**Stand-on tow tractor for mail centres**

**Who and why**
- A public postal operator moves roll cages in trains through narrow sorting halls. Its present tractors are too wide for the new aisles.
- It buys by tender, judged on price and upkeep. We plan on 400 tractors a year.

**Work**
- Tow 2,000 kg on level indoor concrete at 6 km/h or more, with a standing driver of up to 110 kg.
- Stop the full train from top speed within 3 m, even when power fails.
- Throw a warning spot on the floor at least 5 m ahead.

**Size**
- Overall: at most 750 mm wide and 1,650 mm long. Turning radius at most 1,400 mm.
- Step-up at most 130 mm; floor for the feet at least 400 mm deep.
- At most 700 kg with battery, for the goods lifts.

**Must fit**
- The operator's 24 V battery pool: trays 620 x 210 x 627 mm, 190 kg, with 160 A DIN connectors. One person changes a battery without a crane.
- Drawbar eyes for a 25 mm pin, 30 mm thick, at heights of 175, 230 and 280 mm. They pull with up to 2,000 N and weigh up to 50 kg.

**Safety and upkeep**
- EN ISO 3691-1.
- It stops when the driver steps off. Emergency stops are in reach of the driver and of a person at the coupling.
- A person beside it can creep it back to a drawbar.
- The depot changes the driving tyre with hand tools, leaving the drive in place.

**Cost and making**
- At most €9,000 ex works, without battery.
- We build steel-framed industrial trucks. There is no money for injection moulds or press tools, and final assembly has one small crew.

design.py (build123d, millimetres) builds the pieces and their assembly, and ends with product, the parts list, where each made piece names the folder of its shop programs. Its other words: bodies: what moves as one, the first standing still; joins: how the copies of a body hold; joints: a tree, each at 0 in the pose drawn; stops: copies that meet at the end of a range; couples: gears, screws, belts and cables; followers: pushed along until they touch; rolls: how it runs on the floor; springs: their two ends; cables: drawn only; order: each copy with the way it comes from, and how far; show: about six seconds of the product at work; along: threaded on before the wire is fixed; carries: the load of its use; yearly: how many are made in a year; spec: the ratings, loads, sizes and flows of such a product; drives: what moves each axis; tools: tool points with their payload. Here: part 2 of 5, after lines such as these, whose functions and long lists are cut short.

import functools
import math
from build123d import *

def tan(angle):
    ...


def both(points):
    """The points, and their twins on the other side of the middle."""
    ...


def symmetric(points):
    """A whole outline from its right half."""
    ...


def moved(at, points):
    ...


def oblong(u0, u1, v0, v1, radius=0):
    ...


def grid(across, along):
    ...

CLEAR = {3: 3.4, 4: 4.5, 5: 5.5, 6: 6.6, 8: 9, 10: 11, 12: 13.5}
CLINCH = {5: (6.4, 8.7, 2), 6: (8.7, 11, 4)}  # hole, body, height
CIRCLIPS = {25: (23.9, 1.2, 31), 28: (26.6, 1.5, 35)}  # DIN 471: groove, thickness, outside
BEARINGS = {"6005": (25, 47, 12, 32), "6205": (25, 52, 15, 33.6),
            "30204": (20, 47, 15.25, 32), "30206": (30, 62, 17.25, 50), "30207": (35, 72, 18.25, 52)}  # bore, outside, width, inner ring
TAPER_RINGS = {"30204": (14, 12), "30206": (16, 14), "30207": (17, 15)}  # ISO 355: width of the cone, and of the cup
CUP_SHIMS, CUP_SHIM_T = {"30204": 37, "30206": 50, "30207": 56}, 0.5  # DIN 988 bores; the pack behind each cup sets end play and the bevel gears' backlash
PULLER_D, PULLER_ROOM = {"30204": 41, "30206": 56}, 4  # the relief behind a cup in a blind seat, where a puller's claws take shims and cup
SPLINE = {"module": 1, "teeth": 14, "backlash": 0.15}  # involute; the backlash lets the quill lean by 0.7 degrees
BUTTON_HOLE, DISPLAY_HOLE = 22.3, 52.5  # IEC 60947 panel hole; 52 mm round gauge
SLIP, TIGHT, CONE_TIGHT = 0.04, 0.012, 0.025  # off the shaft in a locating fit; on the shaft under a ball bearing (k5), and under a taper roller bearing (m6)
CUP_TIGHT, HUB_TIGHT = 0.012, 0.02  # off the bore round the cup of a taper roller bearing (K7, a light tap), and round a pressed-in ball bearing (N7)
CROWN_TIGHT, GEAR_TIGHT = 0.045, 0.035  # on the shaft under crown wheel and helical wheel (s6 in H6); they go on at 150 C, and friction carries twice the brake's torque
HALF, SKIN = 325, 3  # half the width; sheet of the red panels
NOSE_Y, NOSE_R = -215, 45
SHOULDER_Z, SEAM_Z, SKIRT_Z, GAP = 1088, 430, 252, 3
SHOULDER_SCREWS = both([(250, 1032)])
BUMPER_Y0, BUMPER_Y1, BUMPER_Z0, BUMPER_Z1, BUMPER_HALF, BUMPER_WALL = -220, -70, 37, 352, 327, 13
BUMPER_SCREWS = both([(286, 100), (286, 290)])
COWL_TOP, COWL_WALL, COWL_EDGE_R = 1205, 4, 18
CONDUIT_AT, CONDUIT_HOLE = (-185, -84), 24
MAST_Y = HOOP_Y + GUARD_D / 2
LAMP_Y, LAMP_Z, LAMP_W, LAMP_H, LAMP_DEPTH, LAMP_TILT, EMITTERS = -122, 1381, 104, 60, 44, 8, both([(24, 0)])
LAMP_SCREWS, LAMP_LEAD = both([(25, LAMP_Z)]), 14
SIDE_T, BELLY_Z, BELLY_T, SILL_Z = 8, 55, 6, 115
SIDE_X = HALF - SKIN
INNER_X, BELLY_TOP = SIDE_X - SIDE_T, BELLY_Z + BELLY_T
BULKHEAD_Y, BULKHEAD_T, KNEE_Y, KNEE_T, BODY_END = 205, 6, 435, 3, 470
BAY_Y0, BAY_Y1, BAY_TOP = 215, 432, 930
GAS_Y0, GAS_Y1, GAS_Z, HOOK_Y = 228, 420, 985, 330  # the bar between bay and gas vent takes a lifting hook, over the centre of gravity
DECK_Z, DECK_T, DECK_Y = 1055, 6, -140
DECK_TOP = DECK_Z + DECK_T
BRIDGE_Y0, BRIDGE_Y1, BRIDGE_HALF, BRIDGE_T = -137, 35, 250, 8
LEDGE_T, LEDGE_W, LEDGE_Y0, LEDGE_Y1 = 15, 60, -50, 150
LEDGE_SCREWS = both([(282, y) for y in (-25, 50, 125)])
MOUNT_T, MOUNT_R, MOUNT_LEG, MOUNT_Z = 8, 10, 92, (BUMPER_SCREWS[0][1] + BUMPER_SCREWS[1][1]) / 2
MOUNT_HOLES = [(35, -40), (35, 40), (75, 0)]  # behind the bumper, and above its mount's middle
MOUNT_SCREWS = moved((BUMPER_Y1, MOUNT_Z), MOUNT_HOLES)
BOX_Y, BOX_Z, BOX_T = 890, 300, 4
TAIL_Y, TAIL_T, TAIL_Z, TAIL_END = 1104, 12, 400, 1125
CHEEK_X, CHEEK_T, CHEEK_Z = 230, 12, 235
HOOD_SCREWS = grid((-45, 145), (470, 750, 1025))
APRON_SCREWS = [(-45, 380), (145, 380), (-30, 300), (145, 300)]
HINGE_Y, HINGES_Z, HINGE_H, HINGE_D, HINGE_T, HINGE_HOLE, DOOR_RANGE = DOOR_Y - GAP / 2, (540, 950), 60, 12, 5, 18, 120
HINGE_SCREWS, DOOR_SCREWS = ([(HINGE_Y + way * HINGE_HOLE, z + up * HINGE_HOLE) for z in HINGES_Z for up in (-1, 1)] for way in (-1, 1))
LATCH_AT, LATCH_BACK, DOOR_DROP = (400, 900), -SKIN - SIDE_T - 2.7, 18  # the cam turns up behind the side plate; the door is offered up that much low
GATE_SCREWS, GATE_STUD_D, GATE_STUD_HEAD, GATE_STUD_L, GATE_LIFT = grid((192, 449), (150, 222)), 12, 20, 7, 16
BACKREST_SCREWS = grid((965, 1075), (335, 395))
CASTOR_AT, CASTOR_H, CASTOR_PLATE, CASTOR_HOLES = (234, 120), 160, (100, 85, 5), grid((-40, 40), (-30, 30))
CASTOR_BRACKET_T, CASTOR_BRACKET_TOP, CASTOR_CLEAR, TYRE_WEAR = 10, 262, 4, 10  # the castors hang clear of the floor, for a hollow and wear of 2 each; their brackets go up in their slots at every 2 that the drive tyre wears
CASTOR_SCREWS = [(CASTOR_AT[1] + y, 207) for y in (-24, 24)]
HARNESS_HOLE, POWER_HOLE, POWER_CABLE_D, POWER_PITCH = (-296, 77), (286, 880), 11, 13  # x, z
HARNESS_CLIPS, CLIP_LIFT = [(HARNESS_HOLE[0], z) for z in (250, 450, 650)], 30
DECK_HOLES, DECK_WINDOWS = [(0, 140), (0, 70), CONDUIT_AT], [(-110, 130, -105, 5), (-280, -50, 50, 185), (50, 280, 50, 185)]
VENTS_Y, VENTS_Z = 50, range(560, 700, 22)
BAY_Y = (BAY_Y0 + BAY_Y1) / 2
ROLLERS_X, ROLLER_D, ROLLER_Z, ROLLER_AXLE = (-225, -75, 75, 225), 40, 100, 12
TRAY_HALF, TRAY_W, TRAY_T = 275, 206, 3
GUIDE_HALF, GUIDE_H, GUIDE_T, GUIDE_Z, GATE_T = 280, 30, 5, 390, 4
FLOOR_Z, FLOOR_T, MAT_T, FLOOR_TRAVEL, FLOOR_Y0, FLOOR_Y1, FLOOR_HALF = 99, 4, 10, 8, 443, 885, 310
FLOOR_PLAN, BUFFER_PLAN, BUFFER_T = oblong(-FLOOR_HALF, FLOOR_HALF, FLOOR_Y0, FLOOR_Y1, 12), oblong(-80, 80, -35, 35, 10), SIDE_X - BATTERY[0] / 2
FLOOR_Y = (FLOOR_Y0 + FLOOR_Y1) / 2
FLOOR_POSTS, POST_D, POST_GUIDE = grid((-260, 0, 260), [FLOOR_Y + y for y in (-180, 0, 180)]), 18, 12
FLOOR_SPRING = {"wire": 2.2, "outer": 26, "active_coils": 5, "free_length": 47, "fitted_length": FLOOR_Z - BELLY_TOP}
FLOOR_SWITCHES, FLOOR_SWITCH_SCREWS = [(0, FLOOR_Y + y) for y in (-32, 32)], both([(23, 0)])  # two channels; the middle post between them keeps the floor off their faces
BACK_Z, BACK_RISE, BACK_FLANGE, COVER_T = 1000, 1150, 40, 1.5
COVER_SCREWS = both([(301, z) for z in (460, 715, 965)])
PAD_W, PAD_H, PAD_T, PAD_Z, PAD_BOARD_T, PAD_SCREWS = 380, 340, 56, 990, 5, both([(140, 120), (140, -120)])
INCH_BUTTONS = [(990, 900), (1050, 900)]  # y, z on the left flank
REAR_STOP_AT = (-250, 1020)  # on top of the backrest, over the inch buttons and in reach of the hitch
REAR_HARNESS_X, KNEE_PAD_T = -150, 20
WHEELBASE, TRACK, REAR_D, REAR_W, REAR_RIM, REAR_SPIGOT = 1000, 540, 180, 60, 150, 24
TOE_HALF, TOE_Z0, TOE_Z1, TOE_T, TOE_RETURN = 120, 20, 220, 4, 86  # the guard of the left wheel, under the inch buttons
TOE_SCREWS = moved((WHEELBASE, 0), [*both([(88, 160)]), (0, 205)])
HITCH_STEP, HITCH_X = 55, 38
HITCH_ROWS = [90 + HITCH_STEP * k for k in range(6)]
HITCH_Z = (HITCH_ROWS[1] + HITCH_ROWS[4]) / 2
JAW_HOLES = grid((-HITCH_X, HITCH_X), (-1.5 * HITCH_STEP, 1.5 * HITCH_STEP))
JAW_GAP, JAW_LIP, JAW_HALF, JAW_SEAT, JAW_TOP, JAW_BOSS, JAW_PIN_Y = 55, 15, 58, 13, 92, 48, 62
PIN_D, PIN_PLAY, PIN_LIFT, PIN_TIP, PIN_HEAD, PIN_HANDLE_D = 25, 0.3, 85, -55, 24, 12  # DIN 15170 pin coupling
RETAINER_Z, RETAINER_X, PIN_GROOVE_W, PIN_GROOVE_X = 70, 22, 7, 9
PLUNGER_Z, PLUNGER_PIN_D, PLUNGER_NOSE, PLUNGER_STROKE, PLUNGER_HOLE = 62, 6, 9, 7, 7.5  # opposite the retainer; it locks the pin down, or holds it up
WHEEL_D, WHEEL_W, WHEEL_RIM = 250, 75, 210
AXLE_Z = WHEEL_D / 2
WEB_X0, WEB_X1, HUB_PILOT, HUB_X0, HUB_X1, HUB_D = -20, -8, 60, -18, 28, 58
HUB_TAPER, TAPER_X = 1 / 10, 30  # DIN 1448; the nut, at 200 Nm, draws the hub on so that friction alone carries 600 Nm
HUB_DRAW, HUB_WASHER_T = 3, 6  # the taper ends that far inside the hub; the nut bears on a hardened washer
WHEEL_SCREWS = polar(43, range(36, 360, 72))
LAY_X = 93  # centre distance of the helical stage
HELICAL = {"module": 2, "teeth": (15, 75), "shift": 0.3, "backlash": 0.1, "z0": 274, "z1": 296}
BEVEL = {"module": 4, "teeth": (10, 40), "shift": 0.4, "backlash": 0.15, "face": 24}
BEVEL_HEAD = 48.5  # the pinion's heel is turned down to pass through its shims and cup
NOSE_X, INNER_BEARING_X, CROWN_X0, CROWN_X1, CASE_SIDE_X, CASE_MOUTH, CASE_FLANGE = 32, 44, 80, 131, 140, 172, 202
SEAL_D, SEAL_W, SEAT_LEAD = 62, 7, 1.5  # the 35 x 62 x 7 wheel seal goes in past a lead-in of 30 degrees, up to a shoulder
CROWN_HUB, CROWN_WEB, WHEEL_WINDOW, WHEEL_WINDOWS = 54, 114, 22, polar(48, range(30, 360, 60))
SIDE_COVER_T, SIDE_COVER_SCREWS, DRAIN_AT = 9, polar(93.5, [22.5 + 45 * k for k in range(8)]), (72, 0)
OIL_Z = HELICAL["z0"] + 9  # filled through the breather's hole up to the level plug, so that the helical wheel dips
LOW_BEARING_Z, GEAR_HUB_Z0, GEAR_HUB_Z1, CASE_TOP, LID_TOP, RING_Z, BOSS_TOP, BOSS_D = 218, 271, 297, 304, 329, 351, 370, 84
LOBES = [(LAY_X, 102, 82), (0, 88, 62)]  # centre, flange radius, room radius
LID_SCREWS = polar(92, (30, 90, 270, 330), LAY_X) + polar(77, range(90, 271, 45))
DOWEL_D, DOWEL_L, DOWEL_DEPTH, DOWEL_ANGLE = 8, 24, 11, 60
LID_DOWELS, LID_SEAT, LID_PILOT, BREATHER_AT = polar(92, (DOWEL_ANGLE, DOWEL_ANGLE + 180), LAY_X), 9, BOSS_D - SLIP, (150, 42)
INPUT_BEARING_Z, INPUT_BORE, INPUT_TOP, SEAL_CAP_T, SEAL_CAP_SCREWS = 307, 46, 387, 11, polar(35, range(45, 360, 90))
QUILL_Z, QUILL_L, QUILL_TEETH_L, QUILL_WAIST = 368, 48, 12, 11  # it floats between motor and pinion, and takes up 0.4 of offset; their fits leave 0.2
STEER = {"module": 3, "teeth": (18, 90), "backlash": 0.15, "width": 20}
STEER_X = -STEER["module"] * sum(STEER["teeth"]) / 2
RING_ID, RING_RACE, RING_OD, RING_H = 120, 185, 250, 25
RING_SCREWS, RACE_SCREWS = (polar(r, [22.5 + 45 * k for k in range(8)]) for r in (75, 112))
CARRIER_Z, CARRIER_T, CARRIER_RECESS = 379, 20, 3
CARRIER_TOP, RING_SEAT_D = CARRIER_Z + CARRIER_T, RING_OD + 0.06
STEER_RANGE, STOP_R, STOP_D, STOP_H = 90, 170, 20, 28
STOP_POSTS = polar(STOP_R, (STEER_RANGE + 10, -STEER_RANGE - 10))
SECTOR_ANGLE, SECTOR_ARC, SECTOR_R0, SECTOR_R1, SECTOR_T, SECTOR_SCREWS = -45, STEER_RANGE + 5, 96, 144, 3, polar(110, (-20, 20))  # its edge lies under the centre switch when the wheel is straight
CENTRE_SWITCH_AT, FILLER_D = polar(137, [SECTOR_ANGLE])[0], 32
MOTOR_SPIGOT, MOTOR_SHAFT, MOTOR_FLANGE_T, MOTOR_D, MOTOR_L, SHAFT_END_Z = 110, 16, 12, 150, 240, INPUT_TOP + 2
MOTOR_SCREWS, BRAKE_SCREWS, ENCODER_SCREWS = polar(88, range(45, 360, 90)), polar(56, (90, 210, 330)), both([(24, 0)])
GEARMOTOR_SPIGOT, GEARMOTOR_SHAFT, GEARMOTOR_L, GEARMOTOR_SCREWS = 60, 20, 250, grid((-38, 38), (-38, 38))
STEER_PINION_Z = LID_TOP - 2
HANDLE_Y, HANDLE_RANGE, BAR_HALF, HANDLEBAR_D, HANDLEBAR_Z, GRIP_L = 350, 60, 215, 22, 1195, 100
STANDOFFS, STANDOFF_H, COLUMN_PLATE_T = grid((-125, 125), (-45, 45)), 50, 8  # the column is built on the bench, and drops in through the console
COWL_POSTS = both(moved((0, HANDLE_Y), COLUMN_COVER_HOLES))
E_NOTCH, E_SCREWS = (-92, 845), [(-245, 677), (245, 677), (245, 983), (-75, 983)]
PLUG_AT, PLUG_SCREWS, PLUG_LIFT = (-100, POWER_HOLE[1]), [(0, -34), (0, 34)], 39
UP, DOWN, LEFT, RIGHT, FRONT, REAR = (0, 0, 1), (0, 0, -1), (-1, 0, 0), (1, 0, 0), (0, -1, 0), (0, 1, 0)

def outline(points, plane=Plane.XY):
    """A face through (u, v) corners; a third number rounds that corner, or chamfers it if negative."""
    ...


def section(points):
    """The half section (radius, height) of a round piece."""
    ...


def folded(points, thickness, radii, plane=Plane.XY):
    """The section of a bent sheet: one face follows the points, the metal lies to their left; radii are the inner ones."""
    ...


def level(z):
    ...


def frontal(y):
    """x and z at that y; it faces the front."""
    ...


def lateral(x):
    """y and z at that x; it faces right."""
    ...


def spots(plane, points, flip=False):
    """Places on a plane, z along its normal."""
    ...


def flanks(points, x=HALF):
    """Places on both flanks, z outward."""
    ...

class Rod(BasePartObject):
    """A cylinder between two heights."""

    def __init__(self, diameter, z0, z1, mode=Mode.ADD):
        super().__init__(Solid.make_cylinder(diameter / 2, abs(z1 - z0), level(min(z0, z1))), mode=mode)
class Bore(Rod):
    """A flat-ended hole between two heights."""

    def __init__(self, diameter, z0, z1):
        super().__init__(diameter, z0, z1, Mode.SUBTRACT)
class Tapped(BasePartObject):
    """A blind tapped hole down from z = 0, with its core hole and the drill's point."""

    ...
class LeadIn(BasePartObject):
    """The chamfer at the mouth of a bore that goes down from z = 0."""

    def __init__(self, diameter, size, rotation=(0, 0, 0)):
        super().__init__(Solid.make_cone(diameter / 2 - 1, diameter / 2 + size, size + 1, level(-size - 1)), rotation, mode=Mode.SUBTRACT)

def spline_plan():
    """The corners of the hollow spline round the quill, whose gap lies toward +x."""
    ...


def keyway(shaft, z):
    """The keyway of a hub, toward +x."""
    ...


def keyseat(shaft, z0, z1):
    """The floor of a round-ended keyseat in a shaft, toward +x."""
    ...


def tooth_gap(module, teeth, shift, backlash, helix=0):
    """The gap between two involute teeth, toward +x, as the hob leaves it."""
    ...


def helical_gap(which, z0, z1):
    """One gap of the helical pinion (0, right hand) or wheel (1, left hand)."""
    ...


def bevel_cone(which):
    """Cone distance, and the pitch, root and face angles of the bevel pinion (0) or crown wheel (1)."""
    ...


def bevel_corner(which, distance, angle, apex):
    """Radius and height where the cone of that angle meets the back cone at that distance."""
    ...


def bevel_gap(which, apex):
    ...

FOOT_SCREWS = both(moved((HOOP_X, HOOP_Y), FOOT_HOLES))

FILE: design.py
def make_lamp_bracket():
    half, tip, height = LAMP_W / 2 + SKIN, LAMP_Y - 12, 30
    with BuildPart() as bracket:
        extrude(folded([(half, tip), (half, MAST_Y), (-half, MAST_Y), (-half, tip)], SKIN, [3, 3], level(LAMP_Z - height / 2)), amount=height)
        fillet(bracket.edges().filter_by(Axis.X).group_by(Axis.Y)[0], 10)
        with Locations(flanks([(LAMP_Y, LAMP_Z)], half)):
            Bore(CLEAR[6], 0, -SKIN)
        for points, diameter in ((LAMP_SCREWS, CLEAR[5]), ([(0, LAMP_Z)], LAMP_LEAD)):
            with Locations(spots(frontal(MAST_Y), points)):
                Bore(diameter, 0, SKIN)
    return bracket.part


# ================================================================ chassis
def make_side_plate():
    """The same on both sides; x = 0 is its left face."""
    front = BUMPER_Y1 + 1
    shape = [(front, BELLY_Z), (TAIL_END, BELLY_Z, 5), (TAIL_END, TAIL_Z + 18, 5), (BOX_Y + NOSE_R + 3, TAIL_Z + 18, 10), (BOX_Y + NOSE_R + 3, BOX_Z, 4), (BOX_Y - 6, BOX_Z, 5),
             (BOX_Y - 6, SILL_Z, 50), (BODY_END, SILL_Z, 50), (BODY_END, DECK_Z), (front, DECK_Z)]
    with BuildPart() as plate:
        extrude(outline(shape, Plane.YZ), amount=SIDE_T)
        half = CLEAR[10] / 2
        slots = [oblong(y - half, y + half, z - half, z + TYRE_WEAR + half, half) for y, z in CASTOR_SCREWS]
        y = HINGE_Y + HINGE_HOLE
        slots += [oblong(y - 9, y + 9, z - HINGE_HOLE - DOOR_DROP - 9, z + HINGE_HOLE + 9, 9) for z in HINGES_Z]  # room for the door's nuts
        for window in (oblong(BAY_Y0, BAY_Y1, SILL_Z, BAY_TOP, 4), oblong(GAS_Y0, GAS_Y1, GAS_Z, DECK_Z + 20, 10), oblong(VENTS_Y - 80, VENTS_Y + 80, 460, 1015, 30), *slots):
            extrude(outline(window, Plane.YZ), amount=SIDE_T, mode=Mode.SUBTRACT)
        for points, diameter in (([(WHEELBASE, REAR_D / 2)], REAR_D + 12), ([(HOOK_Y, BAY_TOP - 3)], 30), (HOOD_SCREWS + APRON_SCREWS + HINGE_SCREWS + TOE_SCREWS, 6),
                                 (GATE_SCREWS + BACKREST_SCREWS, 8), (MOUNT_SCREWS, CLEAR[10])):
            with Locations(spots(Plane.YZ, points)):
                Bore(diameter, 0, SIDE_T)
    return plate.part


def make_belly_plate():
    with BuildPart() as plate:
        extrude(outline(oblong(-INNER_X, INNER_X, BULKHEAD_Y + BULKHEAD_T, BOX_Y)), amount=BELLY_T)
        for x, y in both([(138, BAY_Y)]):  # windows that lighten it; the roller tray covers them
            extrude(outline(oblong(x - 112, x + 112, y - 68, y + 68, 25)), amount=BELLY_T, mode=Mode.SUBTRACT)
        switches = [screw for at in FLOOR_SWITCHES for screw in moved(at, FLOOR_SWITCH_SCREWS)]
        for points, diameter in ((FLOOR_POSTS, 6), (switches, 5), ([(0, 560), (0, 770)], 20)):  # the last two are drains
            with Locations(points):
                Bore(diameter, 0, BELLY_T)
    return plate.part


def make_bulkhead():
    with BuildPart() as plate:
        extrude(outline(oblong(-INNER_X, INNER_X, BELLY_Z, DECK_Z), Plane.XZ), amount=-BULKHEAD_T)
        for x, z in grid((-147, 147), (250, 525)):  # windows that lighten it
            extrude(outline(oblong(x - 122, x + 122, z - 110, z + 110, 30), Plane.XZ), amount=-BULKHEAD_T, mode=Mode.SUBTRACT)
        plug = moved(PLUG_AT, PLUG_SCREWS)
        for points, diameter in ((E_SCREWS, 6), (plug, 5), (HARNESS_CLIPS, 6.5), ([HARNESS_HOLE], 20), ([POWER_HOLE], 36)):
            with Locations(spots(Plane.XZ, points)):
                Bore(diameter, 0, -BULKHEAD_T)
    return plate.part


def make_battery_guide():
    """A rubbing bar at the height of the battery's weight, which takes it when the tractor brakes."""
    with BuildPart() as bar:
        extrude(outline(oblong(-GUIDE_HALF, GUIDE_HALF, -GUIDE_H / 2, GUIDE_H / 2, 4), Plane.XZ), amount=-GUIDE_T)
    return bar.part


def make_knee_wall():
    with BuildPart() as plate:
        extrude(outline(oblong(-INNER_X, INNER_X, BELLY_TOP, DECK_Z), Plane.XZ), amount=-KNEE_T)
        with Locations(spots(Plane.XZ, [HARNESS_HOLE])):
            Bore(20, 0, -KNEE_T)
    return plate.part


def make_deck():
    """Over the battery it has no opening, and reaches out to the doors, so that no gas gets under the cowl."""
    radius, arm, land, face = DECK_T, 18, 5.8, NOSE_Y + SKIN  # the land on the side plates takes the weld
    with BuildPart() as deck:
        extrude(folded([(DECK_Y, DECK_Z), (BODY_END, DECK_Z), (BODY_END, SHOULDER_Z - 0.5)], DECK_T, [radius], Plane.YZ), amount=SIDE_X - land, both=True)
        extrude(outline(oblong(0.5 - SIDE_X, SIDE_X - 0.5, GAS_Y0 - 10, GAS_Y1 + 10, 3), level(DECK_Z)), amount=DECK_T)
        for x, z in SHOULDER_SCREWS:
            extrude(folded([(DECK_Y, DECK_TOP), (face, DECK_TOP), (face, z - 16)], DECK_T, [radius], lateral(x - arm)), amount=2 * arm)
        with Locations(spots(frontal(face), SHOULDER_SCREWS)):
            Bore(6, 0, -DECK_T)
        for window in DECK_WINDOWS:
            extrude(outline(oblong(*window, 25), level(DECK_Z)), amount=DECK_T, mode=Mode.SUBTRACT)
        for points, diameter in ((DECK_HOLES, 36), (moved((0, HANDLE_Y), STANDOFFS), 8), (COWL_POSTS, 6)):
            with Locations(spots(level(DECK_Z), points)):
                Bore(diameter, 0, DECK_T)
    return deck.part


def make_cowl_bridge():
    """Stands on the deck, and carries cowl, hoop and lamp panel."""
    top = COWL_TOP - COWL_WALL
    with BuildPart() as bridge:
        side = [(BRIDGE_Y1, DECK_TOP), (BRIDGE_Y1, top), (BRIDGE_Y0, top), (BRIDGE_Y0, DECK_TOP)]
        extrude(folded(side, BRIDGE_T, [1.5 * BRIDGE_T] * 2, Plane.YZ), amount=BRIDGE_HALF, both=True)
        extrude(outline(oblong(-190, 190, DECK_TOP - 40, top - 45, 25), Plane.XZ), amount=-BRIDGE_Y0, both=True, mode=Mode.SUBTRACT)
        extrude(outline(oblong(-150, 150, BRIDGE_Y0 + 38, BRIDGE_Y1 - 38, 25), level(top)), amount=-BRIDGE_T, mode=Mode.SUBTRACT)
        for points, diameter in ((FOOT_SCREWS, 8), ([CONDUIT_AT], 34)):
            with Locations(spots(level(top), points)):
                Bore(diameter, 0, -BRIDGE_T)
    return bridge.part


def make_drive_ledge():
    """The origin lies under the middle screw; +x is the welded edge."""
    x, middle = LEDGE_SCREWS[4]
    with BuildPart() as ledge:
        half, edge = (LEDGE_Y1 - LEDGE_Y0) / 2, INNER_X - x
        extrude(outline([(edge - LEDGE_W, -half, 10), (edge, -half), (edge, half), (edge - LEDGE_W, half, 10)]), amount=LEDGE_T)
        with Locations([(0, y - middle) for _, y in LEDGE_SCREWS[3:]]):
            Bore(CLEAR[12], 0, LEDGE_T)
    return ledge.part


def make_bumper_mount():
    """An angle that stays on the bumper, and is screwed to the side plate from outside. The origin lies midway between the bumper's screws; +x is the side plate."""
    (x, low), (_, high) = BUMPER_SCREWS[2:]
    half, wall, end = (high - low) / 2, INNER_X - x, (high - low) / 2 + 25
    with BuildPart() as mount:
        extrude(folded([(-20, 0), (wall, 0), (wall, MOUNT_LEG)], MOUNT_T, [MOUNT_R]), amount=end, both=True)
        side = [(0, -end), (26, -end), (MOUNT_LEG, -20, 10), (MOUNT_LEG, 20, 10), (26, end), (0, end)]
        extrude(outline(side, Plane.YZ), amount=wall, both=True, mode=Mode.INTERSECT)
        with Locations(spots(Plane.XZ, [(0, -half), (0, half)])):
            Bore(CLEAR[12], 0, -MOUNT_T)
        with Locations(spots(lateral(wall), MOUNT_HOLES)):
            Bore(10, 0, -MOUNT_T)
    return mount.part


BOX_HOLES = spots(frontal(BOX_Y), [(REAR_HARNESS_X, HARNESS_HOLE[1])]) + spots(level(BOX_Z), [(REAR_HARNESS_X, WHEELBASE)])


def make_wheel_box():
    with BuildPart() as box:
        extrude(folded([(TAIL_Y, BOX_Z), (BOX_Y, BOX_Z), (BOX_Y, BELLY_Z)], BOX_T, [8], Plane.YZ), amount=INNER_X, both=True)
        with Locations(BOX_HOLES):
            Bore(20, 0, -BOX_T)
    return box.part


def make_axle_cheek():
    with BuildPart() as cheek:
        extrude(outline(oblong(BOX_Y + BOX_T, TAIL_Y, BELLY_Z, CHEEK_Z), Plane.YZ), amount=CHEEK_T)
        with Locations(spots(Plane.YZ, [(WHEELBASE, REAR_D / 2)])):
            Bore(REAR_SPIGOT, 0, CHEEK_T)
    return cheek.part


def make_tail_plate():
    with BuildPart() as plate:
        extrude(outline(oblong(-INNER_X, INNER_X, BELLY_Z, TAIL_Z), Plane.XZ), amount=-TAIL_T)
        with Locations(spots(Plane.XZ, grid((-HITCH_X, HITCH_X), HITCH_ROWS))):  # the hitch's height steps
            Bore(12, 0, -TAIL_T)
    return plate.part


def make_roller_tray():
    top, slot = ROLLER_Z + 12, ROLLER_AXLE / 2 + 0.2
    with BuildPart() as tray:
        side = [(-TRAY_W / 2, top), (-TRAY_W / 2, BELLY_TOP), (TRAY_W / 2, BELLY_TOP), (TRAY_W / 2, top)]
        extrude(folded(side, TRAY_T, [TRAY_T] * 2, Plane.YZ), amount=TRAY_HALF, both=True)
        for x in ROLLERS_X:
            extrude(outline(oblong(x - slot, x + slot, ROLLER_Z - ROLLER_AXLE / 2, top + 20, slot), Plane.XZ), amount=TRAY_W, both=True, mode=Mode.SUBTRACT)
    return tray.part


def make_castor_bracket():
    """The origin lies under the castor's swivel; +x is the side plate."""
    wall, (length, width, _) = INNER_X - CASTOR_AT[0], CASTOR_PLATE
    with BuildPart() as bracket:
        extrude(folded([(-length / 2 - 2, CASTOR_H), (wall, CASTOR_H), (wall, CASTOR_BRACKET_TOP)], CASTOR_BRACKET_T, [2 * CASTOR_BRACKET_T], Plane.XZ), amount=width / 2, both=True)
        with Locations(spots(lateral(wall), moved((-CASTOR_AT[1], 0), CASTOR_SCREWS))):
            Bore(10, 0, -CASTOR_BRACKET_T)
        with Locations(CASTOR_HOLES):
            Bore(8, CASTOR_H, CASTOR_H + CASTOR_BRACKET_T)
    return bracket.part


# ================================================================ platform and backrest
def make_floor_plate():
    with BuildPart() as plate:
        extrude(outline(FLOOR_PLAN), amount=FLOOR_T)
        with Locations(FLOOR_POSTS):
            Bore(POST_GUIDE, 0, FLOOR_T)
    return plate.part


def make_floor_mat():
    with BuildPart() as mat:
        extrude(outline(FLOOR_PLAN), amount=MAT_T)
        with Locations(FLOOR_POSTS):
            Bore(22, 0, MAT_T)
        with Locations((0, FLOOR_Y)), GridLocations(50, 50, 9, 7):  # holes for grip and drainage
            Bore(20, 0, MAT_T)
    return mat.part


def make_floor_post():
    """Guides the floor; its shoulder ends the travel."""
    shoulder, top = FLOOR_Z - FLOOR_TRAVEL - BELLY_TOP, FLOOR_Z + FLOOR_T - BELLY_TOP
    guide, hole = POST_GUIDE / 2 - 0.15, CLEAR[6] / 2
    with BuildPart() as post:
        revolve(section([(hole, 0), (POST_D / 2, 0, -0.5), (POST_D / 2, shoulder, -0.5), (guide, shoulder), (guide, top, -0.3), (hole, top)]), Axis.Z)
    return post.part


def coil(spring):
    with BuildPart() as tube:
        Rod(spring["outer"], 0, spring["fitted_length"])
        Bore(spring["outer"] - 2 * spring["wire"], 0, spring["fitted_length"])
    return tube.part


def make_floor_spring():
    return coil(FLOOR_SPRING)


def make_knee_pad():
    with BuildPart() as pad:
        extrude(outline(symmetric([(220, 480, 50), (270, 1000, 40)]), Plane.XZ), amount=-KNEE_PAD_T)
    return pad.part


def make_backrest_wall():
    rear, foot = TAIL_END + SKIN + 4, BOX_Z + 1
    plan = [(BACK_FLANGE - HALF, rear), (-HALF, rear), (-HALF, BOX_Y), (HALF, BOX_Y), (HALF, rear), (HALF - BACK_FLANGE, rear)]
    with BuildPart() as wall:
        extrude(folded(plan, SKIN, [3, NOSE_R - SKIN, NOSE_R - SKIN, 3], level(foot)), amount=BACK_Z - foot)
        rise = symmetric([(PAD_W / 2 + 60, BACK_Z - 10), (PAD_W / 2 + 60, BACK_Z), (PAD_W / 2 + 20, BACK_Z, 25), (PAD_W / 2 - 8, BACK_RISE, 40)])
        extrude(outline(rise, frontal(BOX_Y)), amount=-SKIN)
        with Locations(spots(frontal(BOX_Y), [(x, PAD_Z + z) for x, z in PAD_SCREWS])):
            Bore(CLEAR[5], 0, -SKIN)
        with Locations(spots(frontal(rear), COVER_SCREWS)):
            Bore(CLINCH[6][0], 0, SKIN)
        with Locations(flanks(BACKREST_SCREWS)):
            Bore(CLEAR[8], 0, -SKIN)
        with Locations(spots(lateral(-HALF), INCH_BUTTONS)):
            Bore(BUTTON_HOLE, 0, SKIN)
    return wall.part


COVER_Y, COVER_TOP = TAIL_END + SKIN + 4, BACK_Z + 2 * COVER_T


def make_backrest_cover():
    rear, top, front = COVER_Y + COVER_T, COVER_TOP, BOX_Y + SKIN + 0.5
    with BuildPart() as cover:
        extrude(folded([(rear, TAIL_Z + 4), (rear, top), (front, top)], COVER_T, [COVER_T], Plane.YZ), amount=HALF, both=True)
        fillet(cover.edges().filter_by(Axis.Z).group_by(Axis.Y)[0], NOSE_R + 4)
        with Locations(spots(frontal(rear), COVER_SCREWS)):
            Bore(CLEAR[6], 0, COVER_T)
        with Locations([REAR_STOP_AT]):
            Bore(BUTTON_HOLE, top, top - COVER_T)
    return cover.part


def make_pad_board():
    with BuildPart() as board:
        extrude(outline(oblong(4 - PAD_W / 2, PAD_W / 2 - 4, 4 - PAD_H / 2, PAD_H / 2 - 4, 50)), amount=PAD_BOARD_T)
        with Locations(PAD_SCREWS):
            Bore(5, 0, PAD_BOARD_T)
    return board.part


def make_back_pad():
    """Dished for the driver's back."""
    dish, taper = 600, 8
    with BuildPart() as pad:
        plans = [outline(oblong(d - PAD_W / 2, PAD_W / 2 - d, d - PAD_H / 2, PAD_H / 2 - d, 54 - d), level(z)) for z in (0, PAD_T + 10) for d in [z * tan(taper)]]
        loft(plans, ruled=True)
        with Locations(spots(Plane.XZ, [(0, PAD_T - 24 + dish)])):
            Bore(2 * dish, -PAD_H, PAD_H)
        fillet(pad.faces().filter_by(lambda face: face.normal_at().Z > 0.9)[0].edges(), 20)
    return pad.part


# ================================================================ drive unit
# Pieces on the wheel's axis have their z along the product's x; upright ones keep their height over the floor.
AXLE = Pos(0, 0, AXLE_Z) * Rot(0, 90, 0)
LAY = Pos(LAY_X, 0, 0)
INNER_SHOULDER_X = INNER_BEARING_X + BEARINGS["30207"][2]
OUTER_SEAT_X = CROWN_X1 + BEARINGS["30206"][2]
LOW_BEARING_TOP = LOW_BEARING_Z + BEARINGS["30206"][2]
LOW_CONE_Z = LOW_BEARING_TOP - TAPER_RINGS["30206"][0]
INPUT_MIDDLE, INPUT_BEARING_TOP = INPUT_BEARING_Z + REAR_W / 2, INPUT_BEARING_Z + REAR_W  # two 6205 with a spacer between them, as in the rear wheels
HUB_KEY, CROWN_KEY, GEAR_KEY = (HUB_X0 + 7, HUB_X1 - 3), (CROWN_X0 + 3, CROWN_X1 - 3), (GEAR_HUB_Z0 + 2, GEAR_HUB_Z1 - 2)
WHEEL_THREAD, TAPER_NOSE = (HUB_X0 - HUB_WASHER_T - 16, HUB_X0 - 1), HUB_X0 + HUB_DRAW + 1  # M20 x 1.5
LEVEL_PLUG = lateral(LAY_X + LOBES[0][1] - 3).location * Pos(0, OIL_Z + 5)
CASE_UNDER, CASE_WALL, COLUMN_R = AXLE_Z * 2 + 6, 7, 42
RIBS_X, RIB_T, RIB_HALF, RIB_Z0, RIB_Z1 = (LAY_X - 32, LAY_X + 32), 10, 80, AXLE_Z + 25, CASE_UNDER + 14


def case_outside():
    """Half sections of the gear case: (points, place) for two bowls, the column and the drum."""
    shapes = []
    for x, flange, room in LOBES:
        start = [(0, LOW_BEARING_Z - 22), (COLUMN_R, LOW_BEARING_Z - 22), (COLUMN_R, CASE_UNDER - 1, 6)] if x else [(0, CASE_UNDER)]
        shapes.append(([*start, (room + CASE_WALL, CASE_UNDER + 6 + (not x), 8), (flange, CASE_TOP - 26, 6), (flange, CASE_TOP), (0, CASE_TOP)], Pos(x, 0, 0)))
    drum, flange = CASE_MOUTH / 2 + CASE_WALL, CASE_FLANGE / 2
    shapes.append(([(0, NOSE_X - 6), (46, NOSE_X - 3, 2), (47, 46, 5), (drum, 54, 12), (drum, CASE_SIDE_X - 28, 8), (flange, CASE_SIDE_X - 20, 4), (flange, CASE_SIDE_X), (0, CASE_SIDE_X)], AXLE))
    return shapes


def case_inside(reach=1):
    """Half sections of the core, which runs out of the three openings by reach."""
    shapes = []
    for x, _, room in LOBES:
        floor = CASE_UNDER + CASE_WALL
        start = [(0, AXLE_Z + 50), (28, AXLE_Z + 50), (28, LOW_BEARING_TOP + 1), (33, LOW_BEARING_TOP + 6), (33, floor - 1.5, 4)] if x else [(0, floor)]
        shapes.append(([*start, (room, floor + 6 + (not x), 4), (room, CASE_TOP + reach), (0, CASE_TOP + reach + 14)], Pos(x, 0, 0)))
    room = CASE_MOUTH / 2
    shapes.append(([(0, NOSE_X - reach - 11), (28, NOSE_X - reach - 6), (28, INNER_BEARING_X + 3), (33, INNER_BEARING_X + 3), (33, INNER_SHOULDER_X + 1), (48, INNER_SHOULDER_X + 1, 3), (56, 57, 4),
                    (room + 0.5, 61.5, 6), (room + 0.5, CROWN_X1 - 8), (room - 2.5, CROWN_X1 - 4), (room - 2.5, CASE_SIDE_X + reach), (0, CASE_SIDE_X + reach + 12)], AXLE))
    return shapes


def spun(shapes):
    """The union of half sections, each revolved about its own axis."""
    with BuildPart() as body:
        for points, place in shapes:
            axis = Axis(Axis.Z.located(place).position, Axis.Z.located(place).direction)
            revolve(section(points).moved(place * Rot(0, 0, 100)), axis)
    return body.part

def case_ribs():
    """Two webs tie the drum to the wall of the bowl, and take the wheel's load past the column and the bowl's floor."""
    edge, root = RIB_T / 2, RIB_T / 2 + RIB_HALF * tan(1.5)
    with BuildPart() as ribs:
        for x in RIBS_X:
            plan = [(x + u, *rest) for u, *rest in symmetric([(edge, -RIB_HALF, 3), (root, 0), (edge, RIB_HALF, 3)])]
            extrude(outline(plan, level(RIB_Z0)), amount=RIB_Z1 - RIB_Z0)
    return ribs.part


def make_gear_case():
    with BuildPart() as case:
        add(spun(case_outside()))
        add(case_ribs())
        add(spun(case_inside()), mode=Mode.SUBTRACT)
        with Locations(LAY):
            Bore(cup_seat("30206"), LOW_BEARING_Z - CUP_SHIM_T, CASE_TOP)
        with Locations(AXLE):
            Bore(CASE_MOUTH, CROWN_X1 - 9, CASE_SIDE_X)
            Bore(cup_seat("30207"), INNER_BEARING_X - CUP_SHIM_T, CROWN_X0)
            Bore(100, 0, NOSE_X)  # the nose is faced
            Bore(SEAL_D, NOSE_X, NOSE_X + SEAT_LEAD + SEAL_W)
        with Locations(AXLE * Pos(0, 0, NOSE_X)):
            Cone(SEAL_D / 2 + SEAT_LEAD * tan(30), SEAL_D / 2, SEAT_LEAD, align=(Align.CENTER, Align.CENTER, Align.MIN), mode=Mode.SUBTRACT)
        with Locations(AXLE * Pos(0, 0, INNER_SHOULDER_X + 1)):
            LeadIn(cup_seat("30207"), SEAT_LEAD)
        with Locations(AXLE * Pos(0, 0, CASE_SIDE_X)):
            LeadIn(CASE_MOUTH, 1)
        with Locations(LEVEL_PLUG):
            Bore(20, 0, 10)
            Bore(12, 0, -22)
        with Locations(spots(level(CASE_TOP), LID_SCREWS)):
            Tapped(8, 16)
        with Locations(spots(level(CASE_TOP), LID_DOWELS)):
            Bore(DOWEL_D, 0, -DOWEL_DEPTH - 1)
            Bore(DOWEL_D - 0.3, 0, -DOWEL_DEPTH - 2)
        with Locations([AXLE * Pos(*p, CASE_SIDE_X) for p in SIDE_COVER_SCREWS]):
            Tapped(6, 13)
    return case.part


def lid_casting(stock=0):
    """The lid as cast, with stock on both faces and round the boss."""
    with BuildPart() as lid:
        for x, flange, _ in LOBES:
            low, high = CASE_TOP - stock, LID_TOP + stock
            with Locations((x, 0, low)):
                Cone(flange + stock * tan(2), flange - (high - CASE_TOP) * tan(2), high - low, align=(Align.CENTER, Align.CENTER, Align.MIN), rotation=(0, 0, 180 * (x > 0)))
        if stock:
            revolve(section([(0, LID_TOP), (BOSS_D / 2 + 10, LID_TOP), (BOSS_D / 2 + 10, high), (BOSS_D / 2 + stock + 1.5, high, 3), (BOSS_D / 2 + stock, BOSS_TOP + stock), (0, BOSS_TOP + stock)]), Axis.Z)
    return lid.part


def make_case_lid():
    """Its joints with the case and the seal cap take liquid gasket, which isn't drawn."""
    with BuildPart() as lid:
        add(lid_casting())
        revolve(section([(0, LID_TOP), (LID_PILOT / 2, LID_TOP), (LID_PILOT / 2, BOSS_TOP, -0.4), (0, BOSS_TOP)]), Axis.Z)
        Bore(BEARINGS["6205"][1], INPUT_BEARING_Z, BOSS_TOP)
        Bore(INPUT_BORE, CASE_TOP, INPUT_BEARING_Z)
        with Locations((0, 0, BOSS_TOP)):
            LeadIn(BEARINGS["6205"][1], 0.5)
        with Locations((LAY_X, 0, CASE_TOP)):
            Bore(cup_seat("30204"), 0, BEARINGS["30204"][2] + CUP_SHIM_T)
            LeadIn(cup_seat("30204"), 0.5, (180, 0, 0))
            Bore(PULLER_D["30204"], 0, BEARINGS["30204"][2] + PULLER_ROOM)
        with Locations(LID_SCREWS):
            Bore(CLEAR[8], CASE_TOP, LID_TOP)
            Bore(15, LID_TOP - LID_SEAT, LID_TOP)
        with Locations(LID_DOWELS):
            Bore(DOWEL_D, CASE_TOP, LID_TOP)
        with Locations([BREATHER_AT]):
            Bore(10, CASE_TOP, LID_TOP)
        with Locations(spots(level(LID_TOP), RING_SCREWS + [(STOP_R, 0)])):
            Tapped(8, 15)
        with Locations(spots(level(BOSS_TOP), SEAL_CAP_SCREWS)):
            Tapped(5, 11)
        with Locations(spots(level(LID_TOP), SECTOR_SCREWS)):
            Tapped(5, 14)
    return lid.part


O_RING_X, O_RING = (CROWN_X1 + CASE_SIDE_X) / 2, (167, 3)


def make_side_cover():
    spigot, flange, face, seat = CASE_MOUTH / 2 - SLIP, CASE_FLANGE / 2, CASE_SIDE_X + SIDE_COVER_T, cup_seat("30206") / 2
    groove, relief, floor = O_RING[0] / 2 + 0.1, PULLER_D["30206"] / 2, OUTER_SEAT_X + PULLER_ROOM
    with BuildPart() as cover:
        revolve(section([(0, floor), (relief, floor), (relief, OUTER_SEAT_X + CUP_SHIM_T), (seat, OUTER_SEAT_X + CUP_SHIM_T), (seat, CROWN_X1, -0.8), (spigot, CROWN_X1, -0.8),
                         (spigot, O_RING_X - 2), (groove, O_RING_X - 2), (groove, O_RING_X + 2), (spigot, O_RING_X + 2), (spigot, CASE_SIDE_X), (flange, CASE_SIDE_X, -0.5),
                         (flange, face, -1), (50, face), (40, face + 10), (0, face + 10)]), Axis.Z)
        for points, diameter in ((SIDE_COVER_SCREWS, CLEAR[6]), ([DRAIN_AT], 12)):
            with Locations(points):
                Bore(diameter, CROWN_X1, face)
    return cover.part


def make_seal_cap():
    """Holds the input bearings down, and carries the 25 x 47 lip seal; the room between the sealed bearing and the lip is packed with grease."""
    top, spigot = BOSS_TOP + SEAL_CAP_T, BEARINGS["6205"][1] / 2 - SLIP
    with BuildPart() as cap:
        revolve(section([(21.5, INPUT_BEARING_TOP, -0.3), (spigot, INPUT_BEARING_TOP, -0.5), (spigot, BOSS_TOP), (41, BOSS_TOP, -0.5), (41, top, -0.5), (23.5, top, -0.5), (23.5, top - 7), (21.5, top - 7)]), Axis.Z)
        with Locations(SEAL_CAP_SCREWS):
            Bore(CLEAR[5], BOSS_TOP, top)
    return cap.part


def helical_tip(which):
    return LAY_X * HELICAL["teeth"][which] / sum(HELICAL["teeth"]) + HELICAL["module"] * (1 + HELICAL["shift"] * (1 - 2 * which))


def bearing_seat(name):
    """The radius of a shaft under that bearing."""
    return (BEARINGS[name][0] + (CONE_TIGHT if name in CUP_SHIMS else TIGHT)) / 2


def cup_seat(name):
    """The diameter of the bore round that taper roller bearing."""
    return BEARINGS[name][1] - CUP_TIGHT


def clip_groove(shaft, radius, z0):
    """Points of a circlip's groove, going up."""
    groove, thickness, _ = CIRCLIPS[shaft]
    return [(radius, z0), (groove / 2, z0), (groove / 2, z0 + thickness + 0.1), (radius, z0 + thickness + 0.1)]


PINION_Z0 = HELICAL["z0"] - 1
SOCKET_D, SOCKET_Z = SPLINE["module"] * (SPLINE["teeth"] - 2), QUILL_Z - 6


def input_pinion_section():
    """The teeth run up to the lower bearing, and are its shoulder."""
    tip, socket, seat = helical_tip(0), SOCKET_D / 2, bearing_seat("6205")
    return section([(0, PINION_Z0), (tip, PINION_Z0, -0.5), (tip, INPUT_BEARING_Z, -2), (seat, INPUT_BEARING_Z), *clip_groove(25, seat, INPUT_BEARING_TOP),
                    (seat, INPUT_TOP, -1), (socket, INPUT_TOP, -0.5), (socket, SOCKET_Z), (0, SOCKET_Z)])


def make_input_pinion():
    with BuildPart() as pinion:
        revolve(input_pinion_section(), Axis.Z)
        with PolarLocations(0, HELICAL["teeth"][0]):
            add(helical_gap(0, PINION_Z0 - 1, INPUT_BEARING_Z + 1), mode=Mode.SUBTRACT)
        extrude(outline(spline_plan(), level(QUILL_Z)), amount=INPUT_TOP - QUILL_Z, mode=Mode.SUBTRACT)
    return pinion.part


def make_outer_spacer():
    """Between the input bearings' outer rings."""
    inside, outside = INPUT_BORE / 2, BEARINGS["6205"][1] / 2 - SLIP
    with BuildPart() as spacer:
        revolve(section(oblong(inside, outside, -REAR_SEAT, REAR_SEAT, -0.3)), Axis.Z)
    return spacer.part


def quill_section():
    tip, waist, middle = SPLINE["module"] * (SPLINE["teeth"] / 2 + 1), QUILL_WAIST / 2, QUILL_L / 2
    end = [(0, 0), (tip, 0, -1), (tip, QUILL_TEETH_L), (waist, QUILL_TEETH_L + tip - waist)]
    return section([*end, *[(p[0], 2 * middle - p[1], *p[2:]) for p in reversed(end)]])


def make_quill():
    """A short shaft with a spline at each end, packed with grease in the sockets of motor and pinion."""
    with BuildPart() as quill:
        revolve(quill_section(), Axis.Z)
        with BuildSketch():
            with PolarLocations(0, SPLINE["teeth"]):
                add(tooth_gap(SPLINE["module"], SPLINE["teeth"], 0, SPLINE["backlash"]))
        extrude(amount=QUILL_L, dir=UP, mode=Mode.SUBTRACT)
    return quill.part


def helical_wheel_section():
    tip, z0, z1 = helical_tip(1), HELICAL["z0"], HELICAL["z1"]
    return section([(14, GEAR_HUB_Z0, -0.5), (24, GEAR_HUB_Z0, -0.5), (24, z0), (tip, z0, -0.5), (tip, z1, -0.5), (24, z1), (24, GEAR_HUB_Z1), (14, GEAR_HUB_Z1, -0.5)])


def make_helical_wheel():
    with BuildPart() as wheel:
        revolve(helical_wheel_section(), Axis.Z)
        with PolarLocations(0, HELICAL["teeth"][1]):
            add(helical_gap(1, HELICAL["z0"] - 1, HELICAL["z1"] + 1), mode=Mode.SUBTRACT)
        extrude(keyway(28, GEAR_HUB_Z0), amount=GEAR_HUB_Z1 - GEAR_HUB_Z0, mode=Mode.SUBTRACT)
        with Locations(WHEEL_WINDOWS):  # lighten it, and let the oil through
            Bore(WHEEL_WINDOW, GEAR_HUB_Z0, GEAR_HUB_Z1)
    return wheel.part


def bevel_pinion_section():
    reach, _, root, face = bevel_cone(0)
    corner = lambda distance, angle: bevel_corner(0, distance, angle, AXLE_Z)
    toe, heel, neck, seat = corner(reach - BEVEL["face"], face), corner(reach, face), 15.5, (28 + GEAR_TIGHT) / 2
    back, top, low, high = corner(reach, root)[1], CASE_TOP + BEARINGS["30204"][2], bearing_seat("30206"), bearing_seat("30204")
    head = [(BEVEL_HEAD / 2, AXLE_Z + BEVEL_HEAD / 2 / tan(face)), (BEVEL_HEAD / 2, heel[1] + 0.5)]
    return section([(0, toe[1]), toe, *head, (neck, back), (neck, LOW_BEARING_Z - 4), (17.5, LOW_BEARING_Z - 4), (17.5, LOW_CONE_Z), (low, LOW_CONE_Z), (low, LOW_BEARING_TOP),
                    (14.6, LOW_BEARING_TOP + 2), (14.6, GEAR_HUB_Z0 - 1), (seat, GEAR_HUB_Z0 - 1), *clip_groove(28, seat, GEAR_HUB_Z1), (seat, CASE_TOP, -0.5), (high, CASE_TOP), (high, top, -0.8), (0, top)])


BEVEL_PHASE = 180 / BEVEL["teeth"][0]


def make_bevel_pinion():
    with BuildPart() as pinion:
        revolve(bevel_pinion_section(), Axis.Z)
        with PolarLocations(0, BEVEL["teeth"][0], BEVEL_PHASE):
            add(bevel_gap(0, AXLE_Z), mode=Mode.SUBTRACT)
        extrude(keyseat(28, *GEAR_KEY), amount=10, mode=Mode.SUBTRACT)
    return pinion.part


def crown_wheel_section(blank=False):
    """The blank lacks the recess between hub and teeth."""
    reach, _, _, face = bevel_cone(1)
    corner = lambda distance, angle: bevel_corner(1, distance, angle, LAY_X)
    toe, heel, web = corner(reach - BEVEL["face"], face), corner(reach, face), CROWN_WEB
    run_out = corner(reach - BEVEL["face"] - 1.5, face)
    front = [(CROWN_HUB / 2, run_out[1]), run_out] if blank else [(CROWN_HUB / 2, web), (toe[0], web), toe]
    return section([(17.5, CROWN_X0, -0.5), (CROWN_HUB / 2, CROWN_X0, -1), *front, heel, (heel[0], CROWN_X1 - 3, -1), (22, CROWN_X1 - 3), (22, CROWN_X1, -0.3), (17.5, CROWN_X1, -0.5)])


def make_crown_wheel():
    with BuildPart() as wheel:
        revolve(crown_wheel_section(), Axis.Z)
        with PolarLocations(0, BEVEL["teeth"][1]):
            add(bevel_gap(1, LAY_X), mode=Mode.SUBTRACT)
        extrude(keyway(35, CROWN_X0), amount=CROWN_X1 - CROWN_X0, mode=Mode.SUBTRACT)
    return wheel.part


def make_gear_spacer():
    with BuildPart() as spacer:
        revolve(section([(15, LOW_BEARING_TOP, -0.3), (19, LOW_BEARING_TOP, -0.3), (19, GEAR_HUB_Z0, -0.3), (15, GEAR_HUB_Z0, -0.3)]), Axis.Z)
    return spacer.part


def hub_seat(x):
    """The radius of the hub's taper at that x."""
    return bearing_seat("30207") - HUB_TAPER * (TAPER_X - x) / 2


def make_wheel_shaft():
    (tip, run_out), nose, crown, inner, outer = WHEEL_THREAD, TAPER_NOSE, (35 + CROWN_TIGHT) / 2, bearing_seat("30207"), bearing_seat("30206")
    with BuildPart() as shaft:
        revolve(section([(0, tip), (10, tip, -1.2), (10, run_out - 1), (8.8, run_out - 1), (8.8, nose - 1), (hub_seat(nose) - 1, nose - 1), (hub_seat(nose), nose), (inner, TAPER_X), (inner, INNER_SHOULDER_X),
                         (22, INNER_SHOULDER_X, -0.5), (22, CROWN_X0, -0.5), (crown, CROWN_X0), (crown, CROWN_X1 - 0.5, -0.5), (outer, CROWN_X1 - 0.5), (outer, OUTER_SEAT_X, -0.8), (0, OUTER_SEAT_X)]), Axis.Z)
        for ends in (HUB_KEY, CROWN_KEY):
            extrude(keyseat(35, *ends), amount=10, mode=Mode.SUBTRACT)
    return shaft.part


def make_wheel_hub():
    pilot, flange = HUB_PILOT / 2 - SLIP / 2, WEB_X1 + 14
    with BuildPart() as hub:
        revolve(section([(hub_seat(HUB_X0), HUB_X0, -0.5), (pilot, HUB_X0, -1), (pilot, WEB_X1), (56, WEB_X1, -0.5), (56, flange, -0.5), (HUB_D / 2, flange, -3), (HUB_D / 2, HUB_X1, -1),
                         (hub_seat(HUB_X1), HUB_X1, -0.6)]), Axis.Z)
        extrude(keyway(35, HUB_X0), amount=HUB_X1 - HUB_X0, mode=Mode.SUBTRACT)
        with Locations(WHEEL_SCREWS):
            Bore(10, WEB_X1, flange)
    return hub.part


WHEEL_PAD = 57  # radius of the faces for hub and screws
WHEEL_DISH = [(WHEEL_PAD + 1, WEB_X0 + 2), (WHEEL_RIM / 2 - 12, WEB_X0 + 2, 4)], [(WHEEL_RIM / 2 - 12, WEB_X1 - 2, 4), (WHEEL_PAD + 1, WEB_X1 - 2)]


def make_drive_wheel():
    rim, half = WHEEL_RIM / 2, WHEEL_W / 2
    with BuildPart() as wheel:
        revolve(section([(HUB_PILOT / 2, WEB_X0, -0.8), (WHEEL_PAD, WEB_X0), *WHEEL_DISH[0], (rim - 9, -half), (rim, -half), (rim, half), (rim - 8, half), *WHEEL_DISH[1], (WHEEL_PAD, WEB_X1),
                         (HUB_PILOT / 2, WEB_X1, -0.8)]), Axis.Z)
        with Locations(WHEEL_SCREWS):
            Bore(CLEAR[10], WEB_X0, WEB_X1)
    return wheel.part


def tyre(diameter, width, rim):
    """A solid tyre with a flat crown and rounded shoulders."""
    with BuildPart() as band:
        revolve(section([(rim / 2, -width / 2), (diameter / 2, 3 - width / 2, 6), (diameter / 2, width / 2 - 3, 6), (rim / 2, width / 2)]), Axis.Z)
    return band.part


def make_drive_tyre():
    return tyre(WHEEL_D, WHEEL_W, WHEEL_RIM)


def steer_tip(which):
    return STEER["module"] * (STEER["teeth"][which] / 2 + 1)


def ring_gear_section():
    top, pilot = LID_TOP + STEER["width"], RING_ID / 2 - SLIP / 2
    return section([(BOSS_D / 2, LID_TOP, -1), (steer_tip(1), LID_TOP, -0.5), (steer_tip(1), top, -0.5), (RING_RACE / 2 - 3, top), (RING_RACE / 2 - 3, RING_Z, -0.3), (pilot, RING_Z),
                    (pilot, RING_Z + 4, -0.8), (BOSS_D / 2, RING_Z + 4, -0.5)])


def spur_gaps(which, z):
    """All gaps of the steering pinion (0) or ring gear (1)."""
    with BuildSketch(level(z)) as gaps:
        with PolarLocations(0, STEER["teeth"][which]):
            add(tooth_gap(STEER["module"], STEER["teeth"][which], 0, STEER["backlash"]))
    return gaps.sketch


def make_ring_gear():
    with BuildPart() as gear:
        revolve(ring_gear_section(), Axis.Z)
        extrude(spur_gaps(1, LID_TOP), amount=STEER["width"], dir=UP, mode=Mode.SUBTRACT)
        for points, size in ((RING_SCREWS, 8), (SECTOR_SCREWS, 5)):
            with Locations(points):
                Bore(CLEAR[size], LID_TOP, RING_Z)
    return gear.part


SECTOR_Z = LID_TOP + STEER["width"]


def make_steering_cam():
    """Covers the centre switch at every angle on one side of straight ahead, so the driver unit knows which way the edge lies, and checks its count at each pass."""
    with BuildPart() as cam:
        revolve(section(oblong(SECTOR_R0, SECTOR_R1, 0, SECTOR_T)).rotate(Axis.Z, SECTOR_ANGLE), Axis.Z, SECTOR_ARC)
        with Locations(SECTOR_SCREWS):
            Bore(CLEAR[5], 0, SECTOR_T)
    return cam.part


def steering_pinion_section():
    return section([(GEARMOTOR_SHAFT / 2, STEER_PINION_Z, -0.5), (steer_tip(0), STEER_PINION_Z, -0.5), (steer_tip(0), RING_Z, -0.5), (GEARMOTOR_SHAFT / 2, RING_Z, -0.5)])


def make_steering_pinion():
    with BuildPart() as pinion:
        revolve(steering_pinion_section(), Axis.Z)
        extrude(spur_gaps(0, STEER_PINION_Z), amount=RING_Z - STEER_PINION_Z, dir=UP, mode=Mode.SUBTRACT)
        extrude(keyway(GEARMOTOR_SHAFT, STEER_PINION_Z), amount=RING_Z - STEER_PINION_Z, mode=Mode.SUBTRACT)
    return pinion.part


CARRIER_HOLES = [(RACE_SCREWS, CLEAR[8]), (LEDGE_SCREWS, 12), ([CENTRE_SWITCH_AT], 12.5), (MOTOR_SCREWS + STOP_POSTS + moved((STEER_X, 0), GEARMOTOR_SCREWS), 8)]


def carrier_blank(stock=0):
    """The plate as cut, with both motor seats smaller by stock."""
    wing, tip = INNER_X - 9, STOP_R + 20
    shape = symmetric([(60, -tip, 30), (190, LEDGE_Y0 - 4, 40), (wing, LEDGE_Y0 - 2, 10), (wing, LEDGE_Y1, 10), (130, LEDGE_Y1, 40), (60, tip, 30)])
    with BuildPart() as plate:
        extrude(outline(shape), amount=CARRIER_T)
        for x, diameter in ((0, MOTOR_SPIGOT), (STEER_X, GEARMOTOR_SPIGOT)):
            with Locations((x, 0)):
                Bore(diameter - stock, 0, CARRIER_T)
        with Locations([BREATHER_AT]):  # lets a socket and a funnel down to the breather
            Bore(FILLER_D, 0, CARRIER_T)
    return plate.part


def make_carrier_plate():
    with BuildPart() as plate:
        add(carrier_blank())
        Bore(RING_SEAT_D, 0, CARRIER_RECESS)
        for points, diameter in CARRIER_HOLES:
            with Locations(points):
                Bore(diameter, 0, CARRIER_T)
    return plate.part


def make_stop_post():
    """One turns with the gear case, and meets the other two just past full lock."""
    with BuildPart() as post:
        revolve(section([(CLEAR[8] / 2, 0), (STOP_D / 2, 0, -0.5), (STOP_D / 2, STOP_H, -0.5), (CLEAR[8] / 2, STOP_H)]), Axis.Z)
    return post.part


# ================================================================ rear wheels and hitch
REAR_AXLES = [Pos(way * TRACK / 2, WHEELBASE, REAR_D / 2) * Rot(0, way * 90, 0) for way in (-1, 1)]
CHEEK_FACE = CHEEK_X - TRACK / 2
AXLE_THREAD = (CHEEK_FACE - CHEEK_T - 17, CHEEK_FACE - CHEEK_T - 1)  # M20 x 1.5
AXLE_END = REAR_W / 2 + 0.2  # the washer is tight on the axle, and leaves the bearings end play
REAR_SEAT, REAR_WEB = REAR_W / 2 - BEARINGS["6205"][2], [(38, 6, 5), (REAR_RIM / 2 - 11, 6, 5)]


def make_rear_wheel():
    half, rim, seat = REAR_W / 2, REAR_RIM / 2, (BEARINGS["6205"][1] - HUB_TIGHT) / 2
    side = [(22.5, REAR_SEAT), (seat, REAR_SEAT), (seat, half, -0.6), (35, half), *REAR_WEB, (rim - 8, half), (rim, half)]
    with BuildPart() as wheel:
        revolve(section([*side, *[(p[0], -p[1], *p[2:]) for p in reversed(side)]]), Axis.Z)
    return wheel.part


def make_rear_tyre():
    return tyre(REAR_D, REAR_W, REAR_RIM)


def make_rear_axle():
    (tip, run_out), spigot, seat, half = AXLE_THREAD, REAR_SPIGOT / 2 - SLIP / 2, 12.5 - SLIP / 8, REAR_W / 2
    with BuildPart() as axle:
        revolve(section([(0, tip), (10, tip, -1.2), (10, run_out), (8.8, run_out), (8.8, run_out + 3), (spigot, run_out + 3, -0.8), (spigot, CHEEK_FACE), (19.5, CHEEK_FACE, -0.5), (19.5, CHEEK_FACE + 6, -0.5),
                         (15.5, CHEEK_FACE + 6), (15.5, -half), (seat, -half), (seat, AXLE_END, -0.8), (0, AXLE_END)]), Axis.Z)
        with Locations((0, 0, AXLE_END)):
            Tapped(10, 20)
    return axle.part


def make_bearing_spacer():
    with BuildPart() as spacer:
        revolve(section([(12.6, -REAR_SEAT, -0.3), (15.5, -REAR_SEAT, -0.3), (15.5, REAR_SEAT, -0.3), (12.6, REAR_SEAT, -0.3)]), Axis.Z)
    return spacer.part


def make_wheel_guard():
    """Shuts the wheel's arch, and turns in under the side plate before and behind the tyre, too low for a shoe's toe."""
    face, tip, (front, rear) = -SIDE_X - TOE_T, TOE_RETURN - SIDE_X - TOE_T, (WHEELBASE - TOE_HALF, WHEELBASE + TOE_HALF)
    skirt, relief = BELLY_Z - 2, 3 * TOE_T
    with BuildPart() as guard:
        extrude(folded([(tip, rear), (face, rear), (face, front), (tip, front)], TOE_T, [TOE_T] * 2, level(TOE_Z0)), amount=skirt - TOE_Z0)
        extrude(outline([(front + relief, skirt), (rear - relief, skirt), (rear - relief, TOE_Z1, 30), (front + relief, TOE_Z1, 30)], lateral(face)), amount=TOE_T)
        with Locations(spots(lateral(face), TOE_SCREWS)):
            Bore(CLEAR[6], 0, TOE_T)
    return guard.part


HITCH = Pos(0, TAIL_Y + TAIL_T, HITCH_Z)
PIN = HITCH * Pos(0, JAW_PIN_Y, 0)


def jaw_casting(stock=0):
    """The jaw as cast: y = 0 is its back, with stock there and on the top of the boss."""
    inner, outer, flare, knee, tip = JAW_GAP / 2, JAW_GAP / 2 + JAW_LIP, 28, 90, 126
    rise = (tip - knee) * tan(flare)

    def side(x):
        d = abs(x) * tan(1.5)
        back = -stock - 2 + d if stock else 0
        upper = [(22 - d, inner + d, 8), (knee, inner + d, 20), (tip - d, inner + rise + d, 3), (tip - 5 - d, outer + rise - 4 - d, 3), (knee - 3, outer - d, 12), (18 - d, outer - d, 6), (18 - d, 100 - d, 4), (back, 100 - d)]
        return outline([*upper, *[(p[0], -p[1], *p[2:]) for p in reversed(upper)]], lateral(x))

    with BuildPart() as jaw:
        loft([side(x) for x in (-JAW_HALF, 0, JAW_HALF)], ruled=True)
        for way in (-1, 1):  # the lips narrow to their tips
            corner = [(way * (JAW_HALF + 10), 78), (way * (JAW_HALF + 10), tip + 10), (way * 22, tip + 10)]
            extrude(outline(corner), amount=110, both=True, mode=Mode.SUBTRACT)
        top = [(JAW_BOSS / 2, JAW_TOP + stock), (0, JAW_TOP + stock + 3)] if stock else [(JAW_BOSS / 2, JAW_TOP), (0, JAW_TOP)]
        add(spun([([(0, inner + 6), (JAW_BOSS / 2, inner + 6), *top], Pos(0, JAW_PIN_Y)), ([(0, -outer - 12), (JAW_BOSS / 2, -outer - 8, 3), (JAW_BOSS / 2, -inner - 6), (0, -inner - 6)], Pos(0, JAW_PIN_Y))]))
        ribs = [[(10, outer - 5), (JAW_PIN_Y, outer - 5), (JAW_PIN_Y, JAW_TOP - 14), (10, JAW_TOP - 2)], [(10, 5 - outer), (JAW_PIN_Y, 5 - outer), (JAW_PIN_Y, -outer - 4), (10, -JAW_TOP)]]
        for rib in ribs:
            extrude(outline(rib, Plane.YZ), amount=6, both=True, taper=2)
    return jaw.part


def make_hitch_jaw():
    with BuildPart() as jaw:
        add(jaw_casting())
        with Locations((0, JAW_PIN_Y)):
            Bore(PIN_D, -JAW_TOP, JAW_TOP)
        with Locations(spots(Plane.XZ, JAW_HOLES, True)):
            Bore(CLEAR[12], 0, JAW_SEAT)
            Bore(24, JAW_SEAT, 30)
        with Locations(spots(Plane.YZ, [(JAW_PIN_Y, RETAINER_Z)])):
            Bore(6, 0, RETAINER_X)
            Bore(12, RETAINER_X, JAW_BOSS)
        with Locations(spots(Plane.YZ, [(JAW_PIN_Y, PLUNGER_Z)], True)):
            Bore(12, 0, RETAINER_X)
            Bore(20, RETAINER_X, JAW_BOSS)
    return jaw.part


PIN_GROOVE = (RETAINER_Z - PIN_LIFT - 3, RETAINER_Z + 5)
PIN_HANDLE_Z = JAW_TOP + PIN_HEAD / 2 - 2
PLUNGER_HOLES, PLUNGER_FLOOR = (PLUNGER_Z, PLUNGER_Z - PIN_LIFT), RETAINER_X - PLUNGER_NOSE - PLUNGER_STROKE - 0.5


def hitch_pin_section():
    shank, top = (PIN_D - PIN_PLAY) / 2, JAW_TOP + PIN_HEAD
    return section([(0, PIN_TIP), (shank - 4, PIN_TIP), (shank, PIN_TIP + 8), (shank, JAW_TOP), (17.5, JAW_TOP, -0.5), (17.5, top, -2), (0, top)])


def pin_groove():
    """The floor of the groove in which the retainer runs."""
    return outline(oblong(-PIN_GROOVE_W / 2, PIN_GROOVE_W / 2, *PIN_GROOVE, PIN_GROOVE_W / 2), lateral(PIN_GROOVE_X))


def make_hitch_pin():
    with BuildPart() as pin:
        revolve(hitch_pin_section(), Axis.Z)
        extrude(pin_groove(), amount=5, mode=Mode.SUBTRACT)
        with Locations(spots(Plane.YZ, [(0, PIN_HANDLE_Z)])):
            Bore(PIN_HANDLE_D + 0.1, -20, 20)
        Bore(6, PIN_HANDLE_Z, JAW_TOP + PIN_HEAD)
        with Locations(spots(Plane.YZ, [(0, z) for z in PLUNGER_HOLES], True)):
            Bore(PLUNGER_HOLE, PLUNGER_FLOOR, PIN_D)
    return pin.part
